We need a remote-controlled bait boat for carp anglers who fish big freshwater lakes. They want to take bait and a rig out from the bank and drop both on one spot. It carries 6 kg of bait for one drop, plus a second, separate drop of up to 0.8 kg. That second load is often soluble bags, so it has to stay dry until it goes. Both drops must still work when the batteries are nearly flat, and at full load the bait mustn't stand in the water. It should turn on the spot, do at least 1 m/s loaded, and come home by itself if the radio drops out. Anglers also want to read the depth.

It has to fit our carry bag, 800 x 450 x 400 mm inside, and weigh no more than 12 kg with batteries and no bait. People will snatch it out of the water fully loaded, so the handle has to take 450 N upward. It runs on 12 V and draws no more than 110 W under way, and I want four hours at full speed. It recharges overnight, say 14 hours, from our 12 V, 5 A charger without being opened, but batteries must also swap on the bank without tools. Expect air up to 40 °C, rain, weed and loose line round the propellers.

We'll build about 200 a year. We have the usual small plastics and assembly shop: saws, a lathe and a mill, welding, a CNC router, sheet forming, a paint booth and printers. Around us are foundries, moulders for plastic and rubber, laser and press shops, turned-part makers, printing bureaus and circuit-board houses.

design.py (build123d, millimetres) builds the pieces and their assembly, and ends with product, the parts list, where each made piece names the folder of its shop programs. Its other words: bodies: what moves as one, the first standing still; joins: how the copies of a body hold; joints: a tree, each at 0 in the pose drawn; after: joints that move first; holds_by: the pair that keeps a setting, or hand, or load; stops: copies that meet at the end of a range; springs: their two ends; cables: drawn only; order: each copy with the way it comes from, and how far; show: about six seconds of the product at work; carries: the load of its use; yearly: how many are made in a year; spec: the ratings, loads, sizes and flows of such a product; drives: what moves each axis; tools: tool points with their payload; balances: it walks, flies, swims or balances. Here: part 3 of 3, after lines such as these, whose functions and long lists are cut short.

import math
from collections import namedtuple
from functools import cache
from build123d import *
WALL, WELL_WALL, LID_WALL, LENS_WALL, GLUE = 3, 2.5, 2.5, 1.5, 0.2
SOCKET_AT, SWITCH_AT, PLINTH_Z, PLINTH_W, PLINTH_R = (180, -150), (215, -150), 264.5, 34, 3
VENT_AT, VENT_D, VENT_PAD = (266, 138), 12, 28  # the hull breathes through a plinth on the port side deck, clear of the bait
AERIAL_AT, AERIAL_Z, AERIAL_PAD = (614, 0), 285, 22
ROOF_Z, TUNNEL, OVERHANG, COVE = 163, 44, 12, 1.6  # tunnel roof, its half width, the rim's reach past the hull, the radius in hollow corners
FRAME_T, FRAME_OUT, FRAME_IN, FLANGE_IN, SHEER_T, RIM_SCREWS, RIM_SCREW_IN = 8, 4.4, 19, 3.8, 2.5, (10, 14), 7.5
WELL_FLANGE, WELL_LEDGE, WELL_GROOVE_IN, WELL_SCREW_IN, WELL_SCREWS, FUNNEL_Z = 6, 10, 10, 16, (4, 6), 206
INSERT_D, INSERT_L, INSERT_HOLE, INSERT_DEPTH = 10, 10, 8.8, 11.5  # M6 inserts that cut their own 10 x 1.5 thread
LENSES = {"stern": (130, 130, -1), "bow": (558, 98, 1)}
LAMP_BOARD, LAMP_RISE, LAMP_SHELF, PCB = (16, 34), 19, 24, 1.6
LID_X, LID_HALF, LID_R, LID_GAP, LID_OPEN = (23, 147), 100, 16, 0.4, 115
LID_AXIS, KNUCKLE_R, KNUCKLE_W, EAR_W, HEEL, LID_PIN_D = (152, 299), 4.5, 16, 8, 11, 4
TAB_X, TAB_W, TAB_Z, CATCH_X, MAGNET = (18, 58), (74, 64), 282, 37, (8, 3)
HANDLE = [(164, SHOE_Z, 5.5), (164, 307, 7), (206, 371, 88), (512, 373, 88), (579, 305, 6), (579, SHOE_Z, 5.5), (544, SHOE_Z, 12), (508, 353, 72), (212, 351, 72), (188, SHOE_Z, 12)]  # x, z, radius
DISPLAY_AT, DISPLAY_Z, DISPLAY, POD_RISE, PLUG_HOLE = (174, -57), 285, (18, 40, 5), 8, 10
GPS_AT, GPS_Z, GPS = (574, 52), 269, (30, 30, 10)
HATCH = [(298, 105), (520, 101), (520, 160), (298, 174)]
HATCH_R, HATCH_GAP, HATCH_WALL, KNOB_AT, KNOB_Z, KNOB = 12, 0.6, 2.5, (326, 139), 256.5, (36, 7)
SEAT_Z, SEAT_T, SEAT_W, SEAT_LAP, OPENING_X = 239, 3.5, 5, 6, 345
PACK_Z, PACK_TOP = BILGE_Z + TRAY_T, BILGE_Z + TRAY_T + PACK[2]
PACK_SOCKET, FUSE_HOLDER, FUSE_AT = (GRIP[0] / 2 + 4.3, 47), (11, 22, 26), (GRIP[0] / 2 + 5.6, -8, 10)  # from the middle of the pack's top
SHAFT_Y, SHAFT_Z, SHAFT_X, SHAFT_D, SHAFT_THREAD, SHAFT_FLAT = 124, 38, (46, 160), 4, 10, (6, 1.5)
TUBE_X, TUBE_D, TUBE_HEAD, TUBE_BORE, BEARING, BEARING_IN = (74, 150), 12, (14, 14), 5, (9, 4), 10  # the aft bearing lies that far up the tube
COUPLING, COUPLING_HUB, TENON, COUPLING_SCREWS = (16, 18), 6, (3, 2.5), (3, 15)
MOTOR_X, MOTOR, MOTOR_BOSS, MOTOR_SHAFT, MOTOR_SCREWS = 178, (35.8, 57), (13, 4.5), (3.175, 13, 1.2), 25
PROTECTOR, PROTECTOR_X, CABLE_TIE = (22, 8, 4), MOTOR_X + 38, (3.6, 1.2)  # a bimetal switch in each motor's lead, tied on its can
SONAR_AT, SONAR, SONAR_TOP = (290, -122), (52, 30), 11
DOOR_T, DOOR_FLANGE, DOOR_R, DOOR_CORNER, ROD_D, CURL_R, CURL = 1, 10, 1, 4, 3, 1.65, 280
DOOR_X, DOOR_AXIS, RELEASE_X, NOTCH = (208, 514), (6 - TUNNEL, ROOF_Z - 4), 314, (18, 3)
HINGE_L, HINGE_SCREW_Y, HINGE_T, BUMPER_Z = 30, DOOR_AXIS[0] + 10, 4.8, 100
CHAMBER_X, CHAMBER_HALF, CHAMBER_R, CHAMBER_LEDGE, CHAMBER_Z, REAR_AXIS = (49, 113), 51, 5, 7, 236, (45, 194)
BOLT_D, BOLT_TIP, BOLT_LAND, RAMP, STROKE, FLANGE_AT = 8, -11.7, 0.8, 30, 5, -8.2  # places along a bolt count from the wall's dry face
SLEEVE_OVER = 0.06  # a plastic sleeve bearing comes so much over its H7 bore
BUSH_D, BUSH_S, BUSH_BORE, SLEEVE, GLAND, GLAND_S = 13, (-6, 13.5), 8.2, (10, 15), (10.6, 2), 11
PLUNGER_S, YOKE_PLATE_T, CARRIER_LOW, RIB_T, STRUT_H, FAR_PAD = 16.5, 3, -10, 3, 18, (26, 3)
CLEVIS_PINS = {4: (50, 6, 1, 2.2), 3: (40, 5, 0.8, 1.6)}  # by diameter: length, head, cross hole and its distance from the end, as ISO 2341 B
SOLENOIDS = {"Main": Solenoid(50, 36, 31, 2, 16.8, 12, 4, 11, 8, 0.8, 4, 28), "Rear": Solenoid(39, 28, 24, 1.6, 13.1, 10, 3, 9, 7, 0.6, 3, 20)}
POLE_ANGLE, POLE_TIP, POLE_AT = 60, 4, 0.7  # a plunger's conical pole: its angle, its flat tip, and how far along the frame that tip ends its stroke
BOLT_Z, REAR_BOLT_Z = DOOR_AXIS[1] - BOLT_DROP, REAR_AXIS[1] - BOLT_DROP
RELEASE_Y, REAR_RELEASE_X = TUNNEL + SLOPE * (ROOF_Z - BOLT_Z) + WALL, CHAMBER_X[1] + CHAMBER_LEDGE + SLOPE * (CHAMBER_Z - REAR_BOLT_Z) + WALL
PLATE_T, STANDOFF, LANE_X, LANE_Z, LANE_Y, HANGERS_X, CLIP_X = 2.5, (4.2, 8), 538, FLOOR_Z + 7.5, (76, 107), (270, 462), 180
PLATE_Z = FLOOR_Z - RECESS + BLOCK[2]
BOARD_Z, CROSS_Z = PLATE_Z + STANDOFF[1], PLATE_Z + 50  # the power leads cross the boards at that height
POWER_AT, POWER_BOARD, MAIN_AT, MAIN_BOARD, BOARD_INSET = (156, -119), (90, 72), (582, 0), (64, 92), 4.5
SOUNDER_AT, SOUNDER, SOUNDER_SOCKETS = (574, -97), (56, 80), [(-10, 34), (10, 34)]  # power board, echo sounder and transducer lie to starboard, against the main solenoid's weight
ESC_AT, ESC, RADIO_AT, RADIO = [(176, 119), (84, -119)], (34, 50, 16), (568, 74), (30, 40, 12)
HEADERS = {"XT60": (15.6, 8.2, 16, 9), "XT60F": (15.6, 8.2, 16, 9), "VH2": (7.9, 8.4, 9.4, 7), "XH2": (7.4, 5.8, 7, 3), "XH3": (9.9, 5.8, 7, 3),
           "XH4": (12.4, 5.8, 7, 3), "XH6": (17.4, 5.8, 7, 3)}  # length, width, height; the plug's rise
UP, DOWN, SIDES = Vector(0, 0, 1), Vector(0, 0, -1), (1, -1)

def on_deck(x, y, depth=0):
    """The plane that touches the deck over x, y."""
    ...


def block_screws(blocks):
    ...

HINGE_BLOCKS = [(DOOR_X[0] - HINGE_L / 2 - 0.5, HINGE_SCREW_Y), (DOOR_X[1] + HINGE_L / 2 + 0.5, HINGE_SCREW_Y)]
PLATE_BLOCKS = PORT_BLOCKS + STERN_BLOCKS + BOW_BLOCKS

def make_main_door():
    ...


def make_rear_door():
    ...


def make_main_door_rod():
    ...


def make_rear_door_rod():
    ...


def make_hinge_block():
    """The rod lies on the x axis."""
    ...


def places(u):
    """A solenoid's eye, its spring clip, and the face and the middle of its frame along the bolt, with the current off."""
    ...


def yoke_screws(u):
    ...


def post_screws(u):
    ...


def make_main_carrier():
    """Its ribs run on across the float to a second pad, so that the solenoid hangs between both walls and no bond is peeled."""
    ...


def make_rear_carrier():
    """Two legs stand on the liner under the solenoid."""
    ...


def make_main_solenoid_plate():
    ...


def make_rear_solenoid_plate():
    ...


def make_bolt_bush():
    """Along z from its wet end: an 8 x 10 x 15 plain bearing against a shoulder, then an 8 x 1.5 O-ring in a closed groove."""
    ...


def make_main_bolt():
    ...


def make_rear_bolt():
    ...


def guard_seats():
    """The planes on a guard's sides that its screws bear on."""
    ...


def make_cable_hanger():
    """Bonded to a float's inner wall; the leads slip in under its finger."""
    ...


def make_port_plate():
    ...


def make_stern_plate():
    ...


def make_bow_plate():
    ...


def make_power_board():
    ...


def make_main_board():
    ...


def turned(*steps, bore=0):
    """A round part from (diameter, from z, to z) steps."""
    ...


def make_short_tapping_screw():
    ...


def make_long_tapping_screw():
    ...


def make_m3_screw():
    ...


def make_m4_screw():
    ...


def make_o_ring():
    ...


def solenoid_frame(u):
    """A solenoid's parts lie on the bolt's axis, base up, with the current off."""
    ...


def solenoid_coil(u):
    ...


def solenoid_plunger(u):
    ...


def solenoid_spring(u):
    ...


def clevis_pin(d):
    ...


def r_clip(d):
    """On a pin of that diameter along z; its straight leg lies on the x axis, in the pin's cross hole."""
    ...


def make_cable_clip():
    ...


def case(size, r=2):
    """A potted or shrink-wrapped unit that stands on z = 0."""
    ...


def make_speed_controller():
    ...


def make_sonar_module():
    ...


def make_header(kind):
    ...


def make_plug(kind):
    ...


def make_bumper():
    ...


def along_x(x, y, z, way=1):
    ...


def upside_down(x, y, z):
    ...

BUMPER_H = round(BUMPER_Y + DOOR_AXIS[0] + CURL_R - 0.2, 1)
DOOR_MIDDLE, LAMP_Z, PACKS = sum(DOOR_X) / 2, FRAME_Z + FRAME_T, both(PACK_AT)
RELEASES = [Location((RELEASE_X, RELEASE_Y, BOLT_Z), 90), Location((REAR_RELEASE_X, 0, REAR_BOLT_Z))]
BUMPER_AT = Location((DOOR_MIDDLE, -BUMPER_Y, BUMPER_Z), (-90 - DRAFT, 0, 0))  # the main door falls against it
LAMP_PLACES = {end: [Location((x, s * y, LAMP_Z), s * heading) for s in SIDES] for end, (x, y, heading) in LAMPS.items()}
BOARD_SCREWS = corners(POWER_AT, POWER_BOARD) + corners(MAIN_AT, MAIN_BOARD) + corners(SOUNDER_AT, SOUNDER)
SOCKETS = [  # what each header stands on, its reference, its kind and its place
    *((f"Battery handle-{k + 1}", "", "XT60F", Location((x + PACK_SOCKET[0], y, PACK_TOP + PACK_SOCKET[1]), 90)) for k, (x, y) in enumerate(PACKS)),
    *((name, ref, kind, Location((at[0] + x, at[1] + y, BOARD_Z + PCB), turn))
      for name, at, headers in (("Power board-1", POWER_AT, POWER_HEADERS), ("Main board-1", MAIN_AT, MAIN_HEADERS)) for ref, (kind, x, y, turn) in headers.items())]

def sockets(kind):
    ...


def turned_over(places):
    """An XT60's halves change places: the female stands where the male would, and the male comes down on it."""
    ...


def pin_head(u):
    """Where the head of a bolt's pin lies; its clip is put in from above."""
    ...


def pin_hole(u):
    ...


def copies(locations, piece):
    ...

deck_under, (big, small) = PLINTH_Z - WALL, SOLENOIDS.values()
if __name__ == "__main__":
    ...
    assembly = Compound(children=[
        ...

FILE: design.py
        Location((DOOR_MIDDLE, *DOOR_AXIS), 90) * make_main_door(),  # Main door-1
        along_x(DOOR_MIDDLE, *DOOR_AXIS) * make_main_door_rod(),  # Main door rod-1
        *copies([Pos(x, *DOOR_AXIS) for x, _ in HINGE_BLOCKS], make_hinge_block()),  # Hinge block
        *copies([upside_down(x, y, ROOF_Z - HINGE_T) for x, y in block_screws(HINGE_BLOCKS)], make_long_tapping_screw()),  # Hinge screw
        BUMPER_AT * make_bumper(),  # Door bumper-1
        Pos(REAR_AXIS[0], 0, REAR_AXIS[1]) * make_rear_door(),  # Rear door-1
        Location((REAR_AXIS[0], 0, REAR_AXIS[1]), (90, 0, 0)) * make_rear_door_rod(),  # Rear door rod-1
        *copies([p * along_x(BUSH_S[0], 0, 0) for p in RELEASES], make_bolt_bush()),  # Bolt bush
        *copies([p * along_x(BUSH_S[0], 0, 0) for p in RELEASES], turned((SLEEVE[0] + SLEEVE_OVER, 0, SLEEVE[1]), bore=BOLT_D + 0.08)),  # Bolt bearing
        *copies([p * along_x(GLAND_S, 0, 0) for p in RELEASES], make_o_ring()),  # Bolt seal
        RELEASES[0] * make_main_carrier(),  # Main carrier-1
        RELEASES[0] * along_x(BOLT_TIP, 0, 0) * make_main_bolt(),  # Main bolt-1
        RELEASES[0] * pin_head(big) * clevis_pin(big.eye),  # Main bolt pin-1
        RELEASES[0] * pin_hole(big) * r_clip(big.eye),  # Main pin clip-1
        RELEASES[0] * solenoid_frame(big),  # Main solenoid frame-1
        RELEASES[0] * solenoid_coil(big),  # Main solenoid coil-1
        RELEASES[0] * solenoid_plunger(big),  # Main solenoid plunger-1
        RELEASES[0] * solenoid_spring(big),  # Main solenoid spring-1
        RELEASES[0] * Pos(0, 0, big.axis) * make_main_solenoid_plate(),  # Main solenoid plate-1
        *copies([RELEASES[0] * Pos(x, y, big.axis + YOKE_PLATE_T) for x, y in yoke_screws(big)], make_m4_screw()),  # Main solenoid screw
        RELEASES[1] * make_rear_carrier(),  # Rear carrier-1
        RELEASES[1] * along_x(BOLT_TIP, 0, 0) * make_rear_bolt(),  # Rear bolt-1
        RELEASES[1] * pin_head(small) * clevis_pin(small.eye),  # Rear bolt pin-1
        RELEASES[1] * pin_hole(small) * r_clip(small.eye),  # Rear pin clip-1
        RELEASES[1] * solenoid_frame(small),  # Rear solenoid frame-1
        RELEASES[1] * solenoid_coil(small),  # Rear solenoid coil-1
        RELEASES[1] * solenoid_plunger(small),  # Rear solenoid plunger-1
        RELEASES[1] * solenoid_spring(small),  # Rear solenoid spring-1
        RELEASES[1] * Pos(0, 0, small.axis) * make_rear_solenoid_plate(),  # Rear solenoid plate-1
        *copies([RELEASES[1] * Pos(x, y, small.axis + YOKE_PLATE_T) for x, y in yoke_screws(small)], make_m3_screw()),  # Rear solenoid screw
        *copies([p * Pos(x, y, u.axis + YOKE_PLATE_T) for p, u in zip(RELEASES, (big, small)) for x, y in post_screws(u)], make_short_tapping_screw()),  # Carrier screw
        *copies([Location((x, 0, 0), 90 - 90 * s) for s in SIDES for x in HANGERS_X], make_cable_hanger()),  # Cable hanger
        *copies([upside_down(CLIP_X, s * MOTOR_SCREWS / 2 - SHAFT_Y, PLATE_Z) for s in SIDES], make_cable_clip()),  # Cable clip
        Pos(0, 0, PLATE_Z) * make_port_plate(),  # Port plate-1
        Pos(0, 0, PLATE_Z) * make_stern_plate(),  # Stern plate-1
        Pos(0, 0, PLATE_Z) * make_bow_plate(),  # Bow plate-1
        *copies([Pos(x, y, PLATE_Z + PLATE_T) for x, y in block_screws(PLATE_BLOCKS)], make_short_tapping_screw()),  # Plate screw
        *copies([Pos(x, y, PLATE_Z) for x, y in BOARD_SCREWS], turned((STANDOFF[0], 0, STANDOFF[1]), bore=3)),  # Standoff
        *copies([Pos(x, y, BOARD_Z + PCB) for x, y in BOARD_SCREWS], make_m3_screw()),  # Board screw
        Pos(*SOUNDER_AT, BOARD_Z) * make_sonar_module(),  # Sonar module-1
        Pos(*POWER_AT, BOARD_Z) * make_power_board(),  # Power board-1
        Pos(*MAIN_AT, BOARD_Z) * make_main_board(),  # Main board-1
        *copies([Pos(x, y, PLATE_Z + PLATE_T) for x, y in ESC_AT], make_speed_controller()),  # Speed controller
        Pos(*RADIO_AT, PLATE_Z + PLATE_T) * case(RADIO),  # Radio-1
        *copies(sockets("XT60"), make_header("XT60")),  # XT60 header
        *copies(sockets("XT60"), make_plug("XT60")),  # XT60 plug
        *copies(turned_over(sockets("XT60F")), make_plug("XT60")),  # XT60F header
        *copies(turned_over(sockets("XT60F")), make_header("XT60")),  # XT60F plug
        *copies(sockets("VH2"), make_header("VH2")),  # VH2 header
        *copies(sockets("VH2"), make_plug("VH2")),  # VH2 plug
        *copies(sockets("XH2"), make_header("XH2")),  # XH2 header
        *copies(sockets("XH2"), make_plug("XH2")),  # XH2 plug
        *copies(sockets("XH3"), make_header("XH3")),  # XH3 header
        *copies(sockets("XH3"), make_plug("XH3")),  # XH3 plug
        *copies(sockets("XH4"), make_header("XH4")),  # XH4 header
        *copies(sockets("XH4"), make_plug("XH4")),  # XH4 plug
        *copies(sockets("XH6"), make_header("XH6")),  # XH6 header
        *copies(sockets("XH6"), make_plug("XH6")),  # XH6 plug
    ])


# Harness

def lead(d, finish, *corners):
    """A cable along straight runs between these corners, with round bends."""
    points = [Vector(p) for p in corners]
    ways = [(b - a).normalized() for a, b in zip(points, points[1:])]
    through = [(points[0], ways[0])]
    for p, before, after in zip(points[1:], ways, ways[1:]):
        back = 3.6 * d * math.tan(math.radians(before.get_angle(after)) / 2)
        through += [(p - before * back, before), (p + after * back, after)]
    through.append((points[-1], ways[-1]))
    return {"d": d, "finish": finish, "through": [["hull", [round(v, 1) for v in p], [round(v, 2) for v in way]] for p, way in through]}

def pair(*corners, d=3.4):
    """The red and the black core of a lead; 2.5 mm2 if no other diameter is given."""
    shifts = [Vector(d, d), *[Vector(d, d, d)] * (len(corners) - 2), Vector(d, d)]
    return [lead(d, finish, *[Vector(p) + shift * (0.52 * s) for p, shift in zip(corners, shifts)]) for s, finish in zip(SIDES, ("red rubber", "black rubber"))]


def plug(on, ref="", z=None):
    """The top of a plug, or the point over it at that height."""
    kind, place = next((kind, place) for name, r, kind, place in SOCKETS if name.startswith(on) and r == ref)
    return place.position.X, place.position.Y, z or place.position.Z + sum(HEADERS[kind][2:])


def aft_from_main(ref, y, high):
    """From the main board round the hopper's front into a lane beside the well."""
    return plug("Main", ref), plug("Main", ref, high), (LANE_X, y, high), (LANE_X, y, LANE_Z)


def aft_from_pack(n, s):
    """A loop under the hatch, which lets the plug be laid aside; then the outer lane, and up beside the well."""
    (x, y, _), lane = plug(f"Battery handle-{n}"), s * (LANE_Y[1] - 4.5)
    return plug(f"Battery handle-{n}"), (x, y, 240), (490, y, 240), (490, y, LANE_Z), (490, lane, LANE_Z), (252, lane, LANE_Z), (240, s * 124, CROSS_Z)


def into_lamp(place):
    return [(place * Pos(back, 0, LAMP_RISE - 4)).position for back in (-40, 0)]


def harness():
    """Every lead that ends on the deck has a loop, so that the deck lifts far enough to reach its plug."""
    esc_top, esc_back, esc_front = PLATE_Z + PLATE_T + ESC[2], ESC_AT[1][0] - ESC[0] / 2, ESC_AT[0][0] + ESC[0] / 2
    esc_z, terminal, clip_z, can_top = esc_top - 7, MOTOR_X + MOTOR[1] + 4, PLATE_Z - 3.8, SHAFT_Z + (MOTOR[0] + PROTECTOR[2]) / 2
    main_coil, rear_coil = (start + places(u)[3] + 10 for start, u in zip((RELEASE_Y, REAR_RELEASE_X), SOLENOIDS.values()))
    radio_top, grey, black, red = PLATE_Z + PLATE_T + RADIO[2], "grey rubber", "black rubber", "red rubber"
    echo, data = ((SOUNDER_AT[0] + x, SOUNDER_AT[1] + y) for x, y in SOUNDER_SOCKETS)
    socket_top, (radio_x, radio_y), outer_lane = BOARD_Z + PCB + 8, RADIO_AT, -97
    cables = [
        *pair(*aft_from_pack(2, -1), (222, -133, CROSS_Z), plug("Power", "J1", CROSS_Z), plug("Power", "J1")),
        *pair(*aft_from_pack(1, 1), (164, 124, CROSS_Z), (164, -105, CROSS_Z), plug("Power", "J2", CROSS_Z), plug("Power", "J2")),
        *pair(plug("Power", "J3"), plug("Power", "J3", CROSS_Z), (86, -133, CROSS_Z), (86, -133, esc_top)),
        *pair(plug("Power", "J4"), plug("Power", "J4", CROSS_Z), (148, -105, CROSS_Z), (148, 106, CROSS_Z), (168, 106, 214), (168, 106, esc_top)),
        lead(2.5, black, (*SWITCH_AT, PLINTH_Z - 33), (*SWITCH_AT, 115), (215, -170, 115), (215, -170, 216), plug("Power", "J6", 216), plug("Power", "J6")),
        lead(4, red, (*SOCKET_AT, PLINTH_Z - 22), (*SOCKET_AT, 228), (130, -140, 228), (126, -174, 228), (158, -170, 224), plug("Power", "J7", 221), plug("Power", "J7")),
        lead(2.5, black, plug("Power", "J8"), plug("Power", "J8", 250), (139, 30, 250), (DISPLAY_AT[0], 30, 250), (*DISPLAY_AT, 250), (*DISPLAY_AT, DISPLAY_Z)),
        lead(4, red, *aft_from_main("J1", -82, 221), (135, -82, LANE_Z), (104, -70, LANE_Z), (104, -70, 221), plug("Power", "J5", 221), plug("Power", "J5")),
        *pair(*aft_from_main("J2", 79, 214), (282, 79, LANE_Z), (282, 79, BOLT_Z - 5), (282, main_coil, BOLT_Z - 5), (RELEASE_X - 13, main_coil, BOLT_Z - 5), d=1.7),
        *pair(*aft_from_main("J3", 84.5, 219), (rear_coil, 84.5, LANE_Z), (rear_coil, 45, LANE_Z), (rear_coil, 10, REAR_BOLT_Z - 7), d=1.7),
        lead(3, grey, plug("Main", "J12"), plug("Main", "J12", 213), (data[0], -20, 213), (*data, 213), (*data, socket_top)),
        lead(3, black, (*SONAR_AT, SONAR_TOP), (*SONAR_AT, 120), (SONAR_AT[0], outer_lane, 140), (SONAR_AT[0], outer_lane, LANE_Z), (LANE_X, outer_lane, LANE_Z),
             (LANE_X, outer_lane, 213), (echo[0], outer_lane, 213), (*echo, 213), (*echo, socket_top)),
        lead(3.5, grey, plug("Main", "J10"), plug("Main", "J10", 243), (608, -50, 243), (GPS_AT[0], -50, 243), (*GPS_AT, 243), (*GPS_AT, GPS_Z - GPS[2])),
        lead(3, grey, plug("Main", "J11"), plug("Main", "J11", 219), (radio_x + 20, 0, 219), (radio_x + 8, radio_y - 10, 219), (radio_x + 8, radio_y - 10, radio_top)),
        lead(2.5, black, (radio_x - 2, radio_y + 10, radio_top), (radio_x - 2, radio_y + 10, 247), (AERIAL_AT[0], radio_y + 10, 247), (AERIAL_AT[0] + 18, 40, 247), (*AERIAL_AT, 247), (*AERIAL_AT, AERIAL_Z - WALL - 10)),
        lead(2.5, "white rubber", *aft_from_main("J4", 89.5, 225), (214, 89.5, LANE_Z), (206, 99, esc_z + 2), (esc_front, 99, esc_z + 2)),
        lead(2.5, "white rubber", *aft_from_main("J5", -89.5, 225), (52, -89.5, LANE_Z), (52, -99, esc_z + 2), (esc_back, -99, esc_z + 2))]
    for x, y in PACKS:  # a pack's red tail runs through its fuse
        fuse = FUSE_AT[2], FUSE_AT[2] + FUSE_HOLDER[2]
        for finish, dy, ends in ((red, -4, (0, fuse[0])), (red, -4, (fuse[1], PACK_SOCKET[1])), (black, 5, (0, PACK_SOCKET[1]))):
            cables.append(lead(3.4, finish, *((x + PACK_SOCKET[0], y + dy, PACK_TOP + z) for z in ends)))
    for k, (s, stern, bow) in enumerate(zip(SIDES, ("J6", "J7"), ("J8", "J9"))):
        plus, minus = (s * SHAFT_Y + side * MOTOR_SCREWS / 2 for side in SIDES)

        def from_controller(y):
            if s > 0:
                return (esc_front, y, esc_z), (208, y, esc_z)
            return (esc_back, y, esc_z), (48, y, esc_z), (48, y, 158), (90, y, 158), (140, y, clip_z), (208, y, clip_z)

        cables += [
            lead(2.5, black, *aft_from_main(stern, s * 93, 229), (40, s * 93, LANE_Z), (40, s * 90, 239), (125, s * 78, 239), (125, s * 104, 239), *into_lamp(LAMP_PLACES["stern"][k])),
            lead(2.5, black, plug("Main", bow), plug("Main", bow, 234), (566, s * 116, 234), (520, s * 145, 228), (512, s * 118, 228), *into_lamp(LAMP_PLACES["bow"][k])),
            lead(3.4, black, *from_controller(minus), (terminal, minus, 110), (terminal, minus, SHAFT_Z + 1.8)),
            lead(3.4, red, *from_controller(plus), (MOTOR_X + 8, s * SHAFT_Y, can_top), (PROTECTOR_X - PROTECTOR[0] / 2, s * SHAFT_Y, can_top)),
            lead(2.2, red, (PROTECTOR_X + PROTECTOR[0] / 2, s * SHAFT_Y, can_top), (terminal, s * SHAFT_Y, can_top), (terminal, plus, can_top - 6), (terminal, plus, SHAFT_Z + 1.8))]
    return cables


# Product

def made(material, finish, *names):
    return {name: {"folder": name.lower().replace(" ", "_"), "material": material, "finish": finish} for name in names}


def unit(name, finish, grams, material="ABS", **more):
    return {"bought": name, "material": material, "finish": finish, "grams": grams, **more}


def stainless(name):
    return {"bought": name, "material": "stainless steel 304", "finish": "stainless steel"}


def thread(male, d, pitch, start, end, x=0, y=0):
    return {"male": male, "d": d, "pitch": pitch, "from": [x, y, start], "to": [x, y, end]}


def some(name, *numbers):
    return [f"{name}-{n}" for n in numbers]


def put(names, way=None, travel=None, **more):
    return {"put": [names] if isinstance(names, str) else list(names), **({"from": list(way), "travel": travel} if way else {}), **more}


def rounded(vector):
    return [round(v, 3) for v in vector]


def solenoid_pieces(which, u):
    name = (f"pull solenoid for 12 V batteries, pulse winding {COIL_OHMS[which]} ohm for 0.3 s, frame {u.length} x {u.width} x {u.height}, {POLE_ANGLE} deg conical pole, "
            f"{PULLS[which][0]} N at stroke {STROKE} on a flat battery, return spring 5 N")
    parts = {part: unit(name, finish, grams, material) for (part, (finish, material)), grams in zip(SOLENOID_PARTS.items(), SOLENOID_GRAMS[which])}
    parts["frame"]["threads"] = [thread(False, u.screw, {3: 0.5, 4: 0.7}[u.screw], u.axis, u.axis - u.steel, x) for x, _ in yoke_screws(u)]
    parts["spring"]["flexible"] = True
    length, _, hole, _ = CLEVIS_PINS[u.eye]
    return {**{f"{which} solenoid {part}": entry for part, entry in parts.items()}, f"{which} solenoid screw": stainless(f"ISO7045 M{u.screw}x5"),
            f"{which} bolt pin": unit(f"clevis pin {u.eye} x {length}, {hole} mm cross hole, stainless", "stainless steel", round(0.0064 * length * u.eye ** 2, 1), "stainless steel 304"),
            f"{which} pin clip": unit(f"R-clip {hole - 0.1:.1f} mm for a {u.eye} mm pin, stainless", "stainless steel", round(0.17 * hole ** 3, 2), "spring steel", flexible=True)}


def connectors(on):
    """The header and the plug of each connector on a board or pack."""
    return [(f"{kind} header-{n}", f"{kind} plug-{n}") for i, (name, _, kind, _) in enumerate(SOCKETS) if name == on for n in [sum(s[2] == kind for s in SOCKETS[:i + 1])]]


MOTOR_NAME = "brushed DC motor 555, 12 V, 7500 rpm, 40 W, cooled by its built-in fan, shaft with flat"
COUPLING_NAME = "Oldham coupling 16 x 18, bores 4 and 3.175, 0.7 N m, takes 1 mm of offset"
COIL_OHMS, SOLENOID_GRAMS = {"Main": 1.2, "Rear": 1.5}, {"Main": (76, 131, 45, 0.6), "Rear": (38, 58, 26, 0.4)}
PULLS = {"Main": (33, 59), "Rear": (16, 25)}  # N at the start and the end of the stroke, with the packs at 9.6 V, the coil at 50 C and 0.19 ohm in leads and fuses
SOLENOID_PARTS = {"frame": ("zinc steel", "steel"), "coil": ("blue plastic", "copper"), "plunger": ("steel", "steel"), "spring": ("steel", "spring steel")}
SWITCH_NAME, SOCKET_NAME = "sealed latching push switch 16 mm, 3 A, with boot", "sealed charging socket 16 mm, 2 pins, 10 A"
CONNECTOR_NAMES = {"XT60": "XT60 connector, 30 A, male header and female plug", "XT60F": "XT60 connector, 30 A, shrouded female header and male plug",
                   "VH2": "JST VH connector, 2 ways, 10 A", **{f"XH{n}": f"JST XH connector, {n} ways, 3 A" for n in (2, 3, 4, 6)}}
PIECES = {
    **made("ABS", "gloss black paint", "Port hull", "Starboard hull", "Deck", "Hopper well", "Lid", "Handle", "Port hatch", "Starboard hatch"),
    **made("ABS", "black plastic", "Bridge liner", "Sheer ring", "Rim frame", "Well frame", "Rear chamber", "Chamber sill", "Guard", "Screw block", "Battery tray"),
    **made("PC", "dark grey smoked clear", "Port stern lens", "Starboard stern lens", "Port bow lens", "Starboard bow lens"),
    **made("PA12", "gloss black paint", "Aft shoe", "Fore shoe", "Lid tab", "Lid leaf", "Display pod"),
    **made("PA12", "black plastic", "Chamber collar", "Port hatch frame", "Starboard hatch frame", "Aft handle pad", "Fore handle pad", "Hatch tongue", "Hatch spacer",
           "Port stern block", "Starboard stern block", "Port propeller", "Starboard propeller", "Hinge block"),
    **made("PA12", "grey plastic", "Motor bed", "Battery handle", "Main carrier", "Rear carrier", "Cable hanger"),
    **made("PA12", "white plastic", "Lamp reflector"),
    **made("foam", "black rubber", "Rim gasket", "Well gasket", "Chamber gasket", "Hatch gasket"),  # closed-cell EPDM sponge, each squeezed by a third
    **made("stainless steel 304", "stainless steel", "Main door", "Rear door", "Main door rod", "Rear door rod", "Lid pin", "Propeller shaft"),
    **made("brass C360", "brass", "Stern tube", "Thrust collar", "Main bolt", "Rear bolt", "Bolt bush"),
    **made("aluminium 5052-H32", "aluminium", "Motor mount", "Port plate", "Stern plate", "Bow plate", "Main solenoid plate", "Rear solenoid plate"),
    **made("FR4", "green plastic", "Power board", "Main board"),
    **made("FR4", "white plastic", "Stern lamp board", "Bow lamp board"),
    **{name: stainless("TAPPING 2.9x9.5") for name in ("Mount screw", "Plate screw", "Guard screw", "Carrier screw")},
    **{name: stainless("ISO7045 M3x5") for name in ("Motor screw", "Board screw")},  # machine screws and set screws go in with medium thread locker
    "Rim screw": stainless("TAPPING 2.9x13"), "Hinge screw": stainless("TAPPING 2.9x19"), "Keel screw": stainless("WOOD 3x12"), "Set screw": stainless("ISO4026 M3x4"), "Lock nut": stainless("ISO10511 M4"),
    "Handle screw": stainless("ISO4762 M6x30"), "Handle washer": stainless("ISO7089 M6"), "Standoff": stainless("STANDOFF M3x8"),
    "Well screw": {**stainless("TAPPING 2.9x9.5"), "finish": "blackened steel"}, "Drive pin": stainless("ISO2338 1.5x8"), "Shaft clip": stainless("DIN6799 3.2"),
    "Bearing outer ring": stainless("BEARING 684"), "Bearing inner ring": stainless("BEARING 684"),  # of hardened stainless steel
    "Insert": unit("self-tapping threaded insert for plastics M6 x 10, outside 10 x 1.5", "brass", 3.6, "brass", threads=[thread(True, INSERT_D, -1.5, 0, -INSERT_L), thread(False, 6, 1, 0, -INSERT_L)]),
    "Magnet": {"bought": "MAGNET 8x3"},
    **{name: unit(COUPLING_NAME, "aluminium", 3, "aluminium", threads=[{"male": False, "d": 3, "pitch": 0.5, "from": [-COUPLING[0] / 2, 0, z], "to": [-bore / 2, 0, z]}])
       for name, z, bore in zip(("Coupling", "Coupling motor hub"), COUPLING_SCREWS, (SHAFT_D, MOTOR_SHAFT[0]))},
    "Coupling disc": unit(COUPLING_NAME, "black plastic", 1.2, "acetal (POM)"),
    "Vent": unit("pressure-balance vent M12 x 1.5, PTFE membrane, IP68, with O-ring", "black plastic", 2.5, "PA6", threads=[thread(True, VENT_D, 1.5, 0, 10)]),
    "Vent nut": unit("lock nut M12 x 1.5, plastic", "black plastic", 1, "PA6", threads=[thread(False, VENT_D, 1.5, 0, 5)]),
    "Pack fuse": unit("splash-proof in-line holder with a mini blade fuse 25 A", "black plastic", 8, "PVC"),
    "Bolt seal": {"bought": "ORING 8x1.5", "material": "rubber NBR"},  # 50 Shore A and greased, so that the return spring has three times its drag
    "Bolt bearing": unit("plain sleeve bearing 8 x 10 x 15, self-lubricating plastic", "light grey plastic", 0.6, "acetal (POM)"),
    "Cable clip": unit("self-adhesive cable clip 14 x 14 for 3.5 mm", "white plastic", 0.6, "PA6"),
    "Lip seal": unit("rotary shaft seal 4 x 8 x 2, NBR", "black rubber", 0.2, "rubber NBR"),
    "Stern seal": unit("rotary shaft seal 4 x 10 x 4, two lips, stainless spring, NBR", "black rubber", 0.5, "rubber NBR"),
    "Door bumper": unit(f"self-adhesive rubber bumper 20 x {BUMPER_H:g}", "black rubber", 3, "rubber EPDM"),
    "Hatch knob": unit("flat knurled knob screw M6 x 25, head 36, stainless stud", "black plastic", 14, "PA6-GF30", threads=[thread(True, 6, 1, 0, -25)]),
    "Motor": unit(MOTOR_NAME, "zinc steel", 214, "steel", threads=[thread(False, 3, 0.5, 0, -4, y=s * MOTOR_SCREWS / 2) for s in SIDES]),
    "Motor protector": unit("self-resetting bimetal motor protector, sleeved, holds 5 A at 90 C, opens within 45 s at 9 A and at 120 C", "white plastic", 3, "steel"),
    "Protector tie": unit("cable tie 3.6 x 200, heat-stabilised nylon for 120 C, 180 N", "black plastic", 0.96, "PA6", flexible=True),
    "Motor shaft": unit(MOTOR_NAME, "steel", 1.1, "steel"),
    **{name: entry for which, u in SOLENOIDS.items() for name, entry in solenoid_pieces(which, u).items()},
    "Battery pack": unit("lithium-ion battery pack 12 V 25 Ah, 3S5P 21700, with protection board and thermistor", "blue plastic", 1180, "PVC"),  # sold as 12 V: 11.1 V nominal, 12.6 V full
    "Battery strap": unit("hook-and-loop strap 20 x 500", "black fabric", 9, "fabric", flexible=True),
    "Speed controller": unit("reversing speed controller for brushed motors 12 V, limited to 9 A, potted", "red plastic", 45),
    "Sonar module": unit("echo sounder module 115 kHz, 5 V 1 W", "aluminium", 85, "FR4"),
    "Transducer": unit("sonar transducer 115 kHz with temperature sensor, potted, flush", "black plastic", 45),
    "Radio": unit("radio module 2.4 GHz, 5 V 0.5 W", "black plastic", 18),
    "GPS and compass": unit("GPS and compass module 5 V 0.3 W", "white plastic", 16),
    "Battery gauge": unit("potted battery gauge 12 V 0.1 W", "light grey plastic", 6),
    "Charging socket": unit(SOCKET_NAME, "black plastic", 12, "PA6", threads=[thread(True, 16, 1, 0, -12), thread(True, 16, 1, 2.5, 10)]),
    "Socket cap": unit("screw cap M16 x 1 with seal", "black plastic", 4, "PA6", threads=[thread(False, 16, 1, 0, 12)]),
    "Main switch": unit(SWITCH_NAME, "black plastic", 14, "PA6", threads=[thread(True, 16, 1, 0, -15)]),
    "Switch boot": unit(SWITCH_NAME, "#2a3a8c rubber", 2, "silicone"),
    "Panel nut": unit("panel nut M16 x 1", "nickel", 2.5, "brass", threads=[thread(False, 16, 1, 0, 3)]),
    "Aerial socket": unit("SMA bulkhead socket, sealed, with O-ring", "brass", 3, "brass", threads=[thread(True, 6.35, 0.706, 0, 11)]),
    "Aerial nut": unit("SMA nut 1/4-36", "brass", 0.4, "brass", threads=[thread(False, 6.35, 0.706, 0, 2)]),
    "Aerial": unit("stub aerial 2.4 GHz, SMA", "black plastic", 5, threads=[thread(False, 6.35, 0.706, 0, 5.6)]),
    **{f"{kind} {part}": unit(name, "yellow plastic" if "XT60" in kind else "white plastic", 3.5 if "XT60" in kind else 0.5, "PA6") for kind, name in CONNECTOR_NAMES.items() for part in ("header", "plug")},
}

HANDS = list(zip((1, 2), SIDES, ("Port", "Starboard")))
COUPLING_PARTS = ("Coupling", "Coupling disc", "Coupling motor hub")
LENS_COPIES = [f"{hand} {end} lens-1" for end in LENSES for _, _, hand in HANDS]
LAMP_COPIES = list(zip(some("Lamp reflector", 1, 2, 3, 4), some("Stern lamp board", 1, 2) + some("Bow lamp board", 1, 2)))
PLATES = [("Port plate-1", [], "Speed controller-1", [], []),  # each plate with its boards, its potted unit, its clips and its standoffs' numbers
          ("Stern plate-1", ["Power board-1"], "Speed controller-2", some("Cable clip", 1, 2), range(1, 5)),
          ("Bow plate-1", ["Main board-1", "Sonar module-1"], "Radio-1", [], range(5, 13))]
BODIES = {
    "hull": ["Port hull-1", "Starboard hull-1"],
    **{f"{hand.lower()} propeller": [f"{hand} propeller-1", *(f"{name}-{n}" for name in ("Propeller shaft", "Shaft clip", "Drive pin", "Lock nut", *COUPLING_PARTS, "Motor shaft")),
                                     *(f"{name}-{k}" for name in ("Bearing inner ring", "Thrust collar", "Set screw") for k in (n, n + 2))] for n, _, hand in HANDS},
    **{f"{which.lower()} bolt": [f"{which} {name}-1" for name in ("bolt", "bolt pin", "pin clip", "solenoid plunger")] for which in SOLENOIDS},
    "main door": ["Main door-1"], "rear door": ["Rear door-1"], "lid": ["Lid-1", "Lid tab-1", "Lid leaf-1", "Magnet-1"]}
BONDED = {  # ABS cement or epoxy
    **{f"{hand} hull-1": ["Bridge liner-1", "Sheer ring-1", f"{hand} stern block-1", *some("Cable hanger", 2 * n - 1, 2 * n),
                          *(f"{name}-{n}" for name in ("Motor bed", "Battery tray", "Stern tube")), *own]
       for (n, _, hand), own in zip(HANDS, (["Starboard hull-1", "Main carrier-1", "Bolt bush-1"], ["Transducer-1"]))},
    "Bridge liner-1": ["Hopper well-1", "Rear chamber-1", "Rear carrier-1", *some("Screw block", *range(1, 9))],
    "Deck-1": ["Rim frame-1", "Chamber collar-1", "Port hatch frame-1", "Starboard hatch frame-1", "Display pod-1", "Magnet-2", "Aft shoe-1", "Fore shoe-1", *LENS_COPIES],
    "Lid-1": ["Lid tab-1", "Lid leaf-1", "Magnet-1"], "Rim frame-1": [reflector for reflector, _ in LAMP_COPIES], "Aft shoe-1": ["Lid pin-1"], "Hopper well-1": ["Well frame-1"],
    "Rear chamber-1": ["Chamber sill-1", "Rear carrier-1", "Bolt bush-2", "Rear door rod-1"], "Hinge block-1": ["Main door rod-1"], "Main carrier-1": ["Bolt bush-1"], "Rear carrier-1": ["Bolt bush-2"],
    **{f"{hand} hatch-1": [f"Hatch tongue-{n}", f"Hatch spacer-{n}"] for n, _, hand in HANDS}, **{f"{hand} stern block-1": [f"Stern tube-{n}"] for n, _, hand in HANDS}}
STUCK = {
    "Starboard hull-1": ["Door bumper-1"], "Rear chamber-1": ["Chamber gasket-1"], "Well frame-1": ["Well gasket-1"], "Rim frame-1": ["Rim gasket-1"],
    "Handle-1": ["Aft shoe-1", "Fore shoe-1"], "Display pod-1": ["Battery gauge-1"], "Fore handle pad-1": ["GPS and compass-1"],
    **{reflector: [lamp] for reflector, lamp in LAMP_COPIES}, **{sheet: [potted, *clips] for sheet, _, potted, clips, _ in PLATES},
    **{f"{hand} hatch frame-1": [f"Hatch gasket-{n}"] for n, _, hand in HANDS}, **{f"Battery handle-{n}": [f"Pack fuse-{n}"] for n in (1, 2)}}
PRESSED = {
    **{f"Bolt bush-{n}": [f"Bolt bearing-{n}"] for n in (1, 2)},
    **{f"Stern tube-{n}": [*some("Bearing outer ring", n, n + 2), f"Stern seal-{n}", f"Lip seal-{n}"] for n in (1, 2)},
    **{sheet: some("Standoff", *numbers) for sheet, *_, numbers in PLATES}}
JOINS = [*([a, b, how] for how, table in (("glue", BONDED), ("glue", STUCK), ("press", PRESSED)) for a, others in table.items() for b in others),
         *([pcb, header, "solder"] for pcb in ("Power board-1", "Main board-1") for header, _ in connectors(pcb)),
         *([handle, connectors(handle)[0][0], "glue"] for handle in some("Battery handle", 1, 2)),
         *([f"{a}-{n}", f"{b}-{n}", how] for n in (1, 2) for a, b, how in (("Shaft clip", "Propeller shaft", "snap"), ("Battery pack", "Battery tray", "rests"))),
         *([f"{which} pin clip-1", f"{which} bolt pin-1", "snap"] for which in SOLENOIDS),
         *([f"Protector tie-{n}", f"{name}-{n}", "tie"] for n in (1, 2) for name in ("Motor", "Motor protector")),
         *([f"Battery strap-{n}", f"{name}-{n}", "tie"] for n in (1, 2) for name in ("Battery handle", "Battery pack"))]  # closed by hook and loop

ABOVE, BELOW, AFT, FORE, PORT = (0, 0, 1), (0, 0, -1), (-1, 0, 0), (1, 0, 0), (0, 1, 0)


def drive_steps(n, hand):
    tube = [put(f"Stern tube-{n}"), put(f"Lip seal-{n}", FORE, 12),
            put([f"Bearing outer ring-{n}", f"Bearing inner ring-{n}"], AFT, 20), put([f"Bearing outer ring-{n + 2}", f"Bearing inner ring-{n + 2}"], FORE, 12)]
    shaft = [put(f"Propeller shaft-{n}"), put(f"Shaft clip-{n}", ABOVE, 10), put(f"Thrust collar-{n}", FORE, 90)]
    motor = [put(f"Motor mount-{n}"), put([f"Motor-{n}", f"Motor shaft-{n}"], FORE, 45), put(some("Motor screw", 2 * n - 1, 2 * n), AFT, 20),
             put(f"Motor protector-{n}", ABOVE, 10), put(f"Protector tie-{n}", in_place="tied")]
    return [
        put(f"{hand} stern block-1", AFT, 140), {"group": f"{hand} tube", "steps": tube}, put(f"@{hand} tube", AFT, 160), put(f"Motor bed-{n}", path=[[8, 0, 0], [0, 0, 220]]),
        {"group": f"{hand} shaft", "steps": shaft}, put(f"@{hand} shaft", AFT, 170), put(f"Stern seal-{n}", AFT, 90),
        put(f"Drive pin-{n}", BELOW, 50), put(f"{hand} propeller-1", AFT, 80), put(f"Lock nut-{n}", AFT, 60),
        put(f"Thrust collar-{n + 2}", path=[[12, 0, 0], [0, 0, 200]]), put([f"{name}-{n}" for name in COUPLING_PARTS], path=[[8, 0, 0], [0, 0, 200]]),
        {"group": f"{hand} motor", "steps": motor}, put(f"@{hand} motor", path=[[11, 0, 0], [0, 0, 210]]),
        put(some("Mount screw", 2 * n - 1, 2 * n), ABOVE, 210), put(some("Set screw", n, n + 2), ABOVE, 180), put(f"Battery tray-{n}", ABOVE, 220),
        put(f"Guard-{n}", AFT, 150), *(put(f"Guard screw-{2 * n - 1 + k}", rounded(seat.z_dir), 45) for k, seat in enumerate(guard_seats())),
        put(some("Keel screw", 2 * n - 1, 2 * n), BELOW, 20)]


def bush_group(n, way):
    return {"group": f"bush {n}", "steps": [put(f"Bolt bush-{n}"), put(f"Bolt seal-{n}", way, 10), put(f"Bolt bearing-{n}", [-v for v in way], 20)]}


def release_steps(n, which, way, pin_way):
    """With clip and pin pulled by hand, the bolt draws out to the wet side and the solenoid lifts out."""
    solenoid = [put([f"{which} solenoid {part}-1" for part in SOLENOID_PARTS]), put(f"{which} solenoid plate-1", ABOVE, 10), put(some(f"{which} solenoid screw", 1, 2), ABOVE, 12)]
    return [
        {"group": f"solenoid {n}", "steps": solenoid}, put(f"@solenoid {n}", ABOVE, 110), put(some("Carrier screw", 2 * n - 1, 2 * n), ABOVE, 80),
        put(f"{which} bolt-1", path=[[-38 * v for v in way], [0, 0, -150]]),
        put(f"{which} bolt pin-1", path=[[52 * v for v in pin_way], [0, 0, 100]]), put(f"{which} pin clip-1", ABOVE, 100)]


def plate_steps(k, sheet, boards, potted, clips, numbers):
    under = some("Standoff", *numbers) + clips
    steps = [{"group": sheet.lower(), "steps": [put(sheet), *([put(under, BELOW, 12)] if under else []), put(potted, ABOVE, 40)]}, put(f"@{sheet.lower()}", ABOVE, 90),
             put(some("Plate screw", *range(4 * k + 1, 4 * k + 5)), ABOVE, 90)]
    for pcb in boards:
        steps += [put(pcb, ABOVE, 90), *(put(both_parts, ABOVE, 90) for both_parts in connectors(pcb))]
    return steps + ([put(some("Board screw", *numbers), ABOVE, 90)] if boards else [])


def battery_steps(n, s, hand):
    handle, (x, y) = f"Battery handle-{n}", HATCH[1]
    pack = [put(f"Battery pack-{n}"), put(handle, ABOVE, 20), put(f"Battery strap-{n}", in_place="tied"), put(f"Pack fuse-{n}", FORE, 20), put(connectors(handle)[0], ABOVE, 60)]
    return [
        put(f"Hatch gasket-{n}", ABOVE, 100), {"group": f"pack {n}", "steps": pack}, put(f"@pack {n}", ABOVE, 330),
        {"group": f"hatch {n}", "steps": [put(f"{hand} hatch-1"), put([f"Hatch tongue-{n}", f"Hatch spacer-{n}"], path=[[-1, 0, 0], [0, 0, -30]])]},
        put(f"@hatch {n}", turn={"at": [x - SEAT_W, s * y, KNOB_Z], "axis": [0, 1, 0], "angle": 8}, path=[[-3, 0, 0], [0, 0, 110]]), put(f"Hatch knob-{n}", ABOVE, 110)]


CATCH_WAY, DISPLAY_WAY = (rounded(on_deck(*at).z_dir) for at in ((CATCH_X, 0), DISPLAY_AT))
DECK_STEPS = [
    put("Deck-1"), put("Chamber collar-1", BELOW, 90), put("Magnet-2", CATCH_WAY, 40),
    *(step for n, _, hand in HANDS for step in (put(f"{hand} hatch frame-1", BELOW, 70), put(f"Insert-{n + 2}", ABOVE, 70))),
    {"group": "lamps", "steps": [put("Rim frame-1"), put("Rim gasket-1", BELOW, 10), put([r for r, _ in LAMP_COPIES], ABOVE, 20), put([lamp for _, lamp in LAMP_COPIES], ABOVE, 30)]}, put("@lamps", BELOW, 50),
    put(LENS_COPIES, ABOVE, 80), put("Display pod-1", ABOVE, 30), put("Battery gauge-1", DISPLAY_WAY, 30),
    put("Charging socket-1", ABOVE, 70), put(["Main switch-1", "Switch boot-1"], ABOVE, 80), put(some("Panel nut", 1, 2), BELOW, 70), put("Socket cap-1", ABOVE, 40),
    put("Vent-1", ABOVE, 50), put("Vent nut-1", BELOW, 70), put("Aerial socket-1", BELOW, 100), put("Aerial nut-1", ABOVE, 20), put("Aerial-1", ABOVE, 20),
    {"group": "lid", "steps": [put("Lid-1"), put("Lid tab-1", ABOVE, 40), put("Lid leaf-1", ABOVE, 20), put("Magnet-1", [-v for v in CATCH_WAY], 50)]},
    {"group": "hinge", "steps": [put("Aft shoe-1"), put("@lid", AFT, 30), put("Lid pin-1", (0, 1, 0), 120)]}, put("@hinge", ABOVE, 90), put("Fore shoe-1", ABOVE, 50),
    {"group": "handle", "steps": [put("Handle-1"), put(some("Insert", 1, 2), BELOW, 20)]},
    put("@handle", ABOVE, 60), put(["Aft handle pad-1", "Fore handle pad-1"], BELOW, 100), put(some("Handle washer", 1, 2), BELOW, 90), put(some("Handle screw", 1, 2), BELOW, 110),
    put("GPS and compass-1", BELOW, 80)]
ORDER = [
    put("Port hull-1"), put("Starboard hull-1", (0, -1, 0), 30), put("Bridge liner-1", ABOVE, 60), put("Sheer ring-1", ABOVE, 20),
    put("Transducer-1", ABOVE, 220), put(some("Screw block", *range(1, 9)), ABOVE, 70), put("Door bumper-1", path=[[0, 10, 0], [0, 0, -120]]),
    *(step for n, _, hand in HANDS for step in drive_steps(n, hand)),
    put("Main carrier-1", path=[[0, 0, 33], [0, -12, 0], [0, 0, 50]]), bush_group(1, PORT), put("@bush 1", path=[[0, -22, 0], [0, 0, -160]]),
    {"group": "door", "steps": [put("Main door-1"), put("Main door rod-1", AFT, 345), put("Hinge block-1", AFT, 35), put("Hinge block-2", FORE, 35)]},
    put("@door", path=[[0, 0, -1], [0, 0, -165]]), put(some("Hinge screw", 1, 2, 3, 4), BELOW, 180),
    *release_steps(1, "Main", PORT, AFT), *(put(some("Cable hanger", 2 * n - 1, 2 * n), path=[[0, 2 * s, 0], [0, 0, 90]]) for n, s, _ in HANDS),
    {"group": "chamber", "steps": [put("Rear chamber-1"), put("Chamber sill-1", BELOW, 45), put("Rear door-1", BELOW, 45), put("Rear door rod-1", PORT, 145),
                                   {"group": "carrier", "steps": [put("Rear carrier-1"), bush_group(2, FORE), put("@bush 2", AFT, 22)]}, put("@carrier", FORE, 30),
                                   *release_steps(2, "Rear", FORE, PORT), put("Chamber gasket-1", ABOVE, 10)]},
    put("@chamber", ABOVE, 70), *(step for k, parts in enumerate(PLATES) for step in plate_steps(k, *parts)),
    put("Hopper well-1", ABOVE, 100), put("Well frame-1", ABOVE, 20), put("Well gasket-1", ABOVE, 20), {"group": "deck", "steps": DECK_STEPS}, put("@deck", ABOVE, 60),
    put(some("Rim screw", *range(1, sum(RIM_SCREWS) + 1)), BELOW, 40), put(some("Well screw", *range(1, sum(WELL_SCREWS) + 1)), ABOVE, 110),
    *(step for hand in HANDS for step in battery_steps(*hand))]

product = {
    "name": "Twin-hull radio-controlled bait boat",
    "yearly": 200,
    "pieces": PIECES,
    "bodies": BODIES,
    "joins": JOINS,
    "joints": [
        *({"name": f"{hand.lower()} propeller", "type": "hinge", "on": "hull", "moves": f"{hand.lower()} propeller", "at": [TUBE_X[0], s * SHAFT_Y, SHAFT_Z], "axis": [1, 0, 0]} for _, s, hand in HANDS),
        {"name": "main release", "type": "slide", "on": "hull", "moves": "main bolt", "at": [RELEASE_X, RELEASE_Y, BOLT_Z], "axis": [0, 1, 0], "range": [0, STROKE]},
        {"name": "rear release", "type": "slide", "on": "hull", "moves": "rear bolt", "at": [REAR_RELEASE_X, 0, REAR_BOLT_Z], "axis": [1, 0, 0], "range": [0, STROKE]},
        {"name": "main door", "type": "hinge", "on": "hull", "moves": "main door", "at": [DOOR_MIDDLE, *DOOR_AXIS], "axis": [-1, 0, 0], "range": [0, 90],
         "after": {"main release": STROKE}, "holds_by": ["Main bolt-1", "Main door-1"]},
        {"name": "rear door", "type": "hinge", "on": "hull", "moves": "rear door", "at": [REAR_AXIS[0], 0, REAR_AXIS[1]], "axis": [0, 1, 0], "range": [0, 90],
         "after": {"rear release": STROKE}, "holds_by": ["Rear bolt-1", "Rear door-1"]},
        {"name": "lid", "type": "hinge", "on": "hull", "moves": "lid", "at": [LID_AXIS[0], 0, LID_AXIS[1]], "axis": [0, 1, 0], "range": [0, LID_OPEN],
         "holds_by": "hand"}],  # shut, the two magnets hold it; open, it leans on its stop past the vertical
    "stops": [
        *({"joint": f"{which.lower()} release", "at": at, "between": [f"{which} {name}-1" for name in between]} for which in SOLENOIDS
          for at, between in ((0, ("bolt pin", "carrier")), (STROKE, ("solenoid plunger", "solenoid frame")))),
        {"joint": "main door", "at": 90, "between": ["Main door-1", "Door bumper-1"]}, {"joint": "rear door", "at": 90, "between": ["Rear door-1", "Bridge liner-1"]},
        {"joint": "lid", "at": 0, "between": ["Lid-1", "Deck-1"]}, {"joint": "lid", "at": LID_OPEN, "between": ["Lid leaf-1", "Aft shoe-1"]}],
    "springs": [{"copy": f"{which} solenoid spring-1", "from": ["hull", list((p * Pos(places(u)[2], 0, 0)).position)], "to": [f"{which.lower()} bolt", list((p * Pos(places(u)[1], 0, 0)).position)]}
                for p, (which, u) in zip(RELEASES, SOLENOIDS.items())],
    "drives": [  # All direct. A motor gives 0.015 N m an ampere. A propeller takes 0.056 N m at full speed and pushes 11 N.
        # With all 6 kg on its door the main bolt would need 24 to 30 N, but the funnel carries about half of the bait; the rear bolt needs 9 N.
        *({"joint": f"{hand.lower()} propeller", "by": [f"Motor-{n}", f"Motor shaft-{n}"], "rated": 0.06, "peak": 0.13, "speed": 5600 * 6} for n, _, hand in HANDS),
        *({"joint": f"{which.lower()} release", "by": [f"{which} solenoid {part}-1" for part in ("frame", "plunger")], "rated": start, "peak": end, "speed": 100} for which, (start, end) in PULLS.items())],
    "tools": [{"on": "Main door-1", "at": [DOOR_MIDDLE, 0, DOOR_AXIS[1] + CURL_R + DOOR_T], "payload_kg": 6}],
    "balances": True,
    "carries": [{"on": ["Main door-1"], "newtons": 60}, {"on": ["Rear door-1"], "newtons": 8}],
    # Rails. Bus: 12 V, 19 A peak, from both packs, each through its 25 A fuse (on its handle, under the hatch) and an ideal diode, so that neither
    # can feed the other. The charging socket feeds each pack through a 7 A fuse and an ideal diode of its own; its pins are dead without the charger.
    # Switched 12 V: the power board's 30 A relay, whose coil the main switch feeds from the bus, so the switch cuts every drive. It feeds each speed
    # controller through an 11 A fuse (J3, J4, 9 A each), and through a 5 A fuse the gauge (J8) and the main board (J5). There: 5 V, 1 A and 3.3 V, 0.1 A.
    # All fuses under the deck reset themselves. Motors: a speed controller each, on pulses from main J4, J5. The 11 A fuses guard only the wiring:
    # a protector in each motor's red lead holds the running 4 A for good on the warm, fan-cooled can, and cuts a fouled propeller's 9 A before the
    # winding overheats; it closes again by itself as the can cools. Solenoids (J2, J3): a transistor each,
    # 6 to 9 A for 0.3 s, one at a time and with the motors stopped; a 2 A fuse cuts a coil off within seconds if it is left on.
    # Lamps: a transistor for the stern pair (J6, J7) and one for the bow pair (J8, J9). GPS and compass J10, radio J11, sonar J12, all on 5 V.
    "cables": harness(),
    "order": ORDER,
    "show": [
        {"light": True, "seconds": 0.3},
        {"move": {"port propeller": -1080, "starboard propeller": 1080}, "seconds": 1.5, "steady": True},
        {"move": {"main release": STROKE}, "seconds": 0.2}, {"move": {"main door": 90}, "seconds": 0.8},
        {"move": {"rear release": STROKE}, "seconds": 0.2}, {"move": {"rear door": 90}, "seconds": 0.6},
        {"move": {"port propeller": -360, "starboard propeller": 1800}, "seconds": 1, "steady": True},
        {"move": {"main door": 0, "rear door": 0}, "seconds": 0.7},  # ashore a hand pushes them shut, and the bolts' ramps give way
        {"move": {"main release": 0, "rear release": 0}, "seconds": 0.2},
        {"move": {"lid": LID_OPEN}, "seconds": 0.8}, {"move": {"lid": 0}, "seconds": 0.6}],
    "spec": {"size": [687, 392, 373], "grams": 9000, "volts": 12, "watts": 110,
             "loads": [{"on": "Handle-1", "newtons": 450, "way": [0, 0, 1], "at": [DOOR_MIDDLE - 20, 0, HANDLE[-2][1]]}]},
}
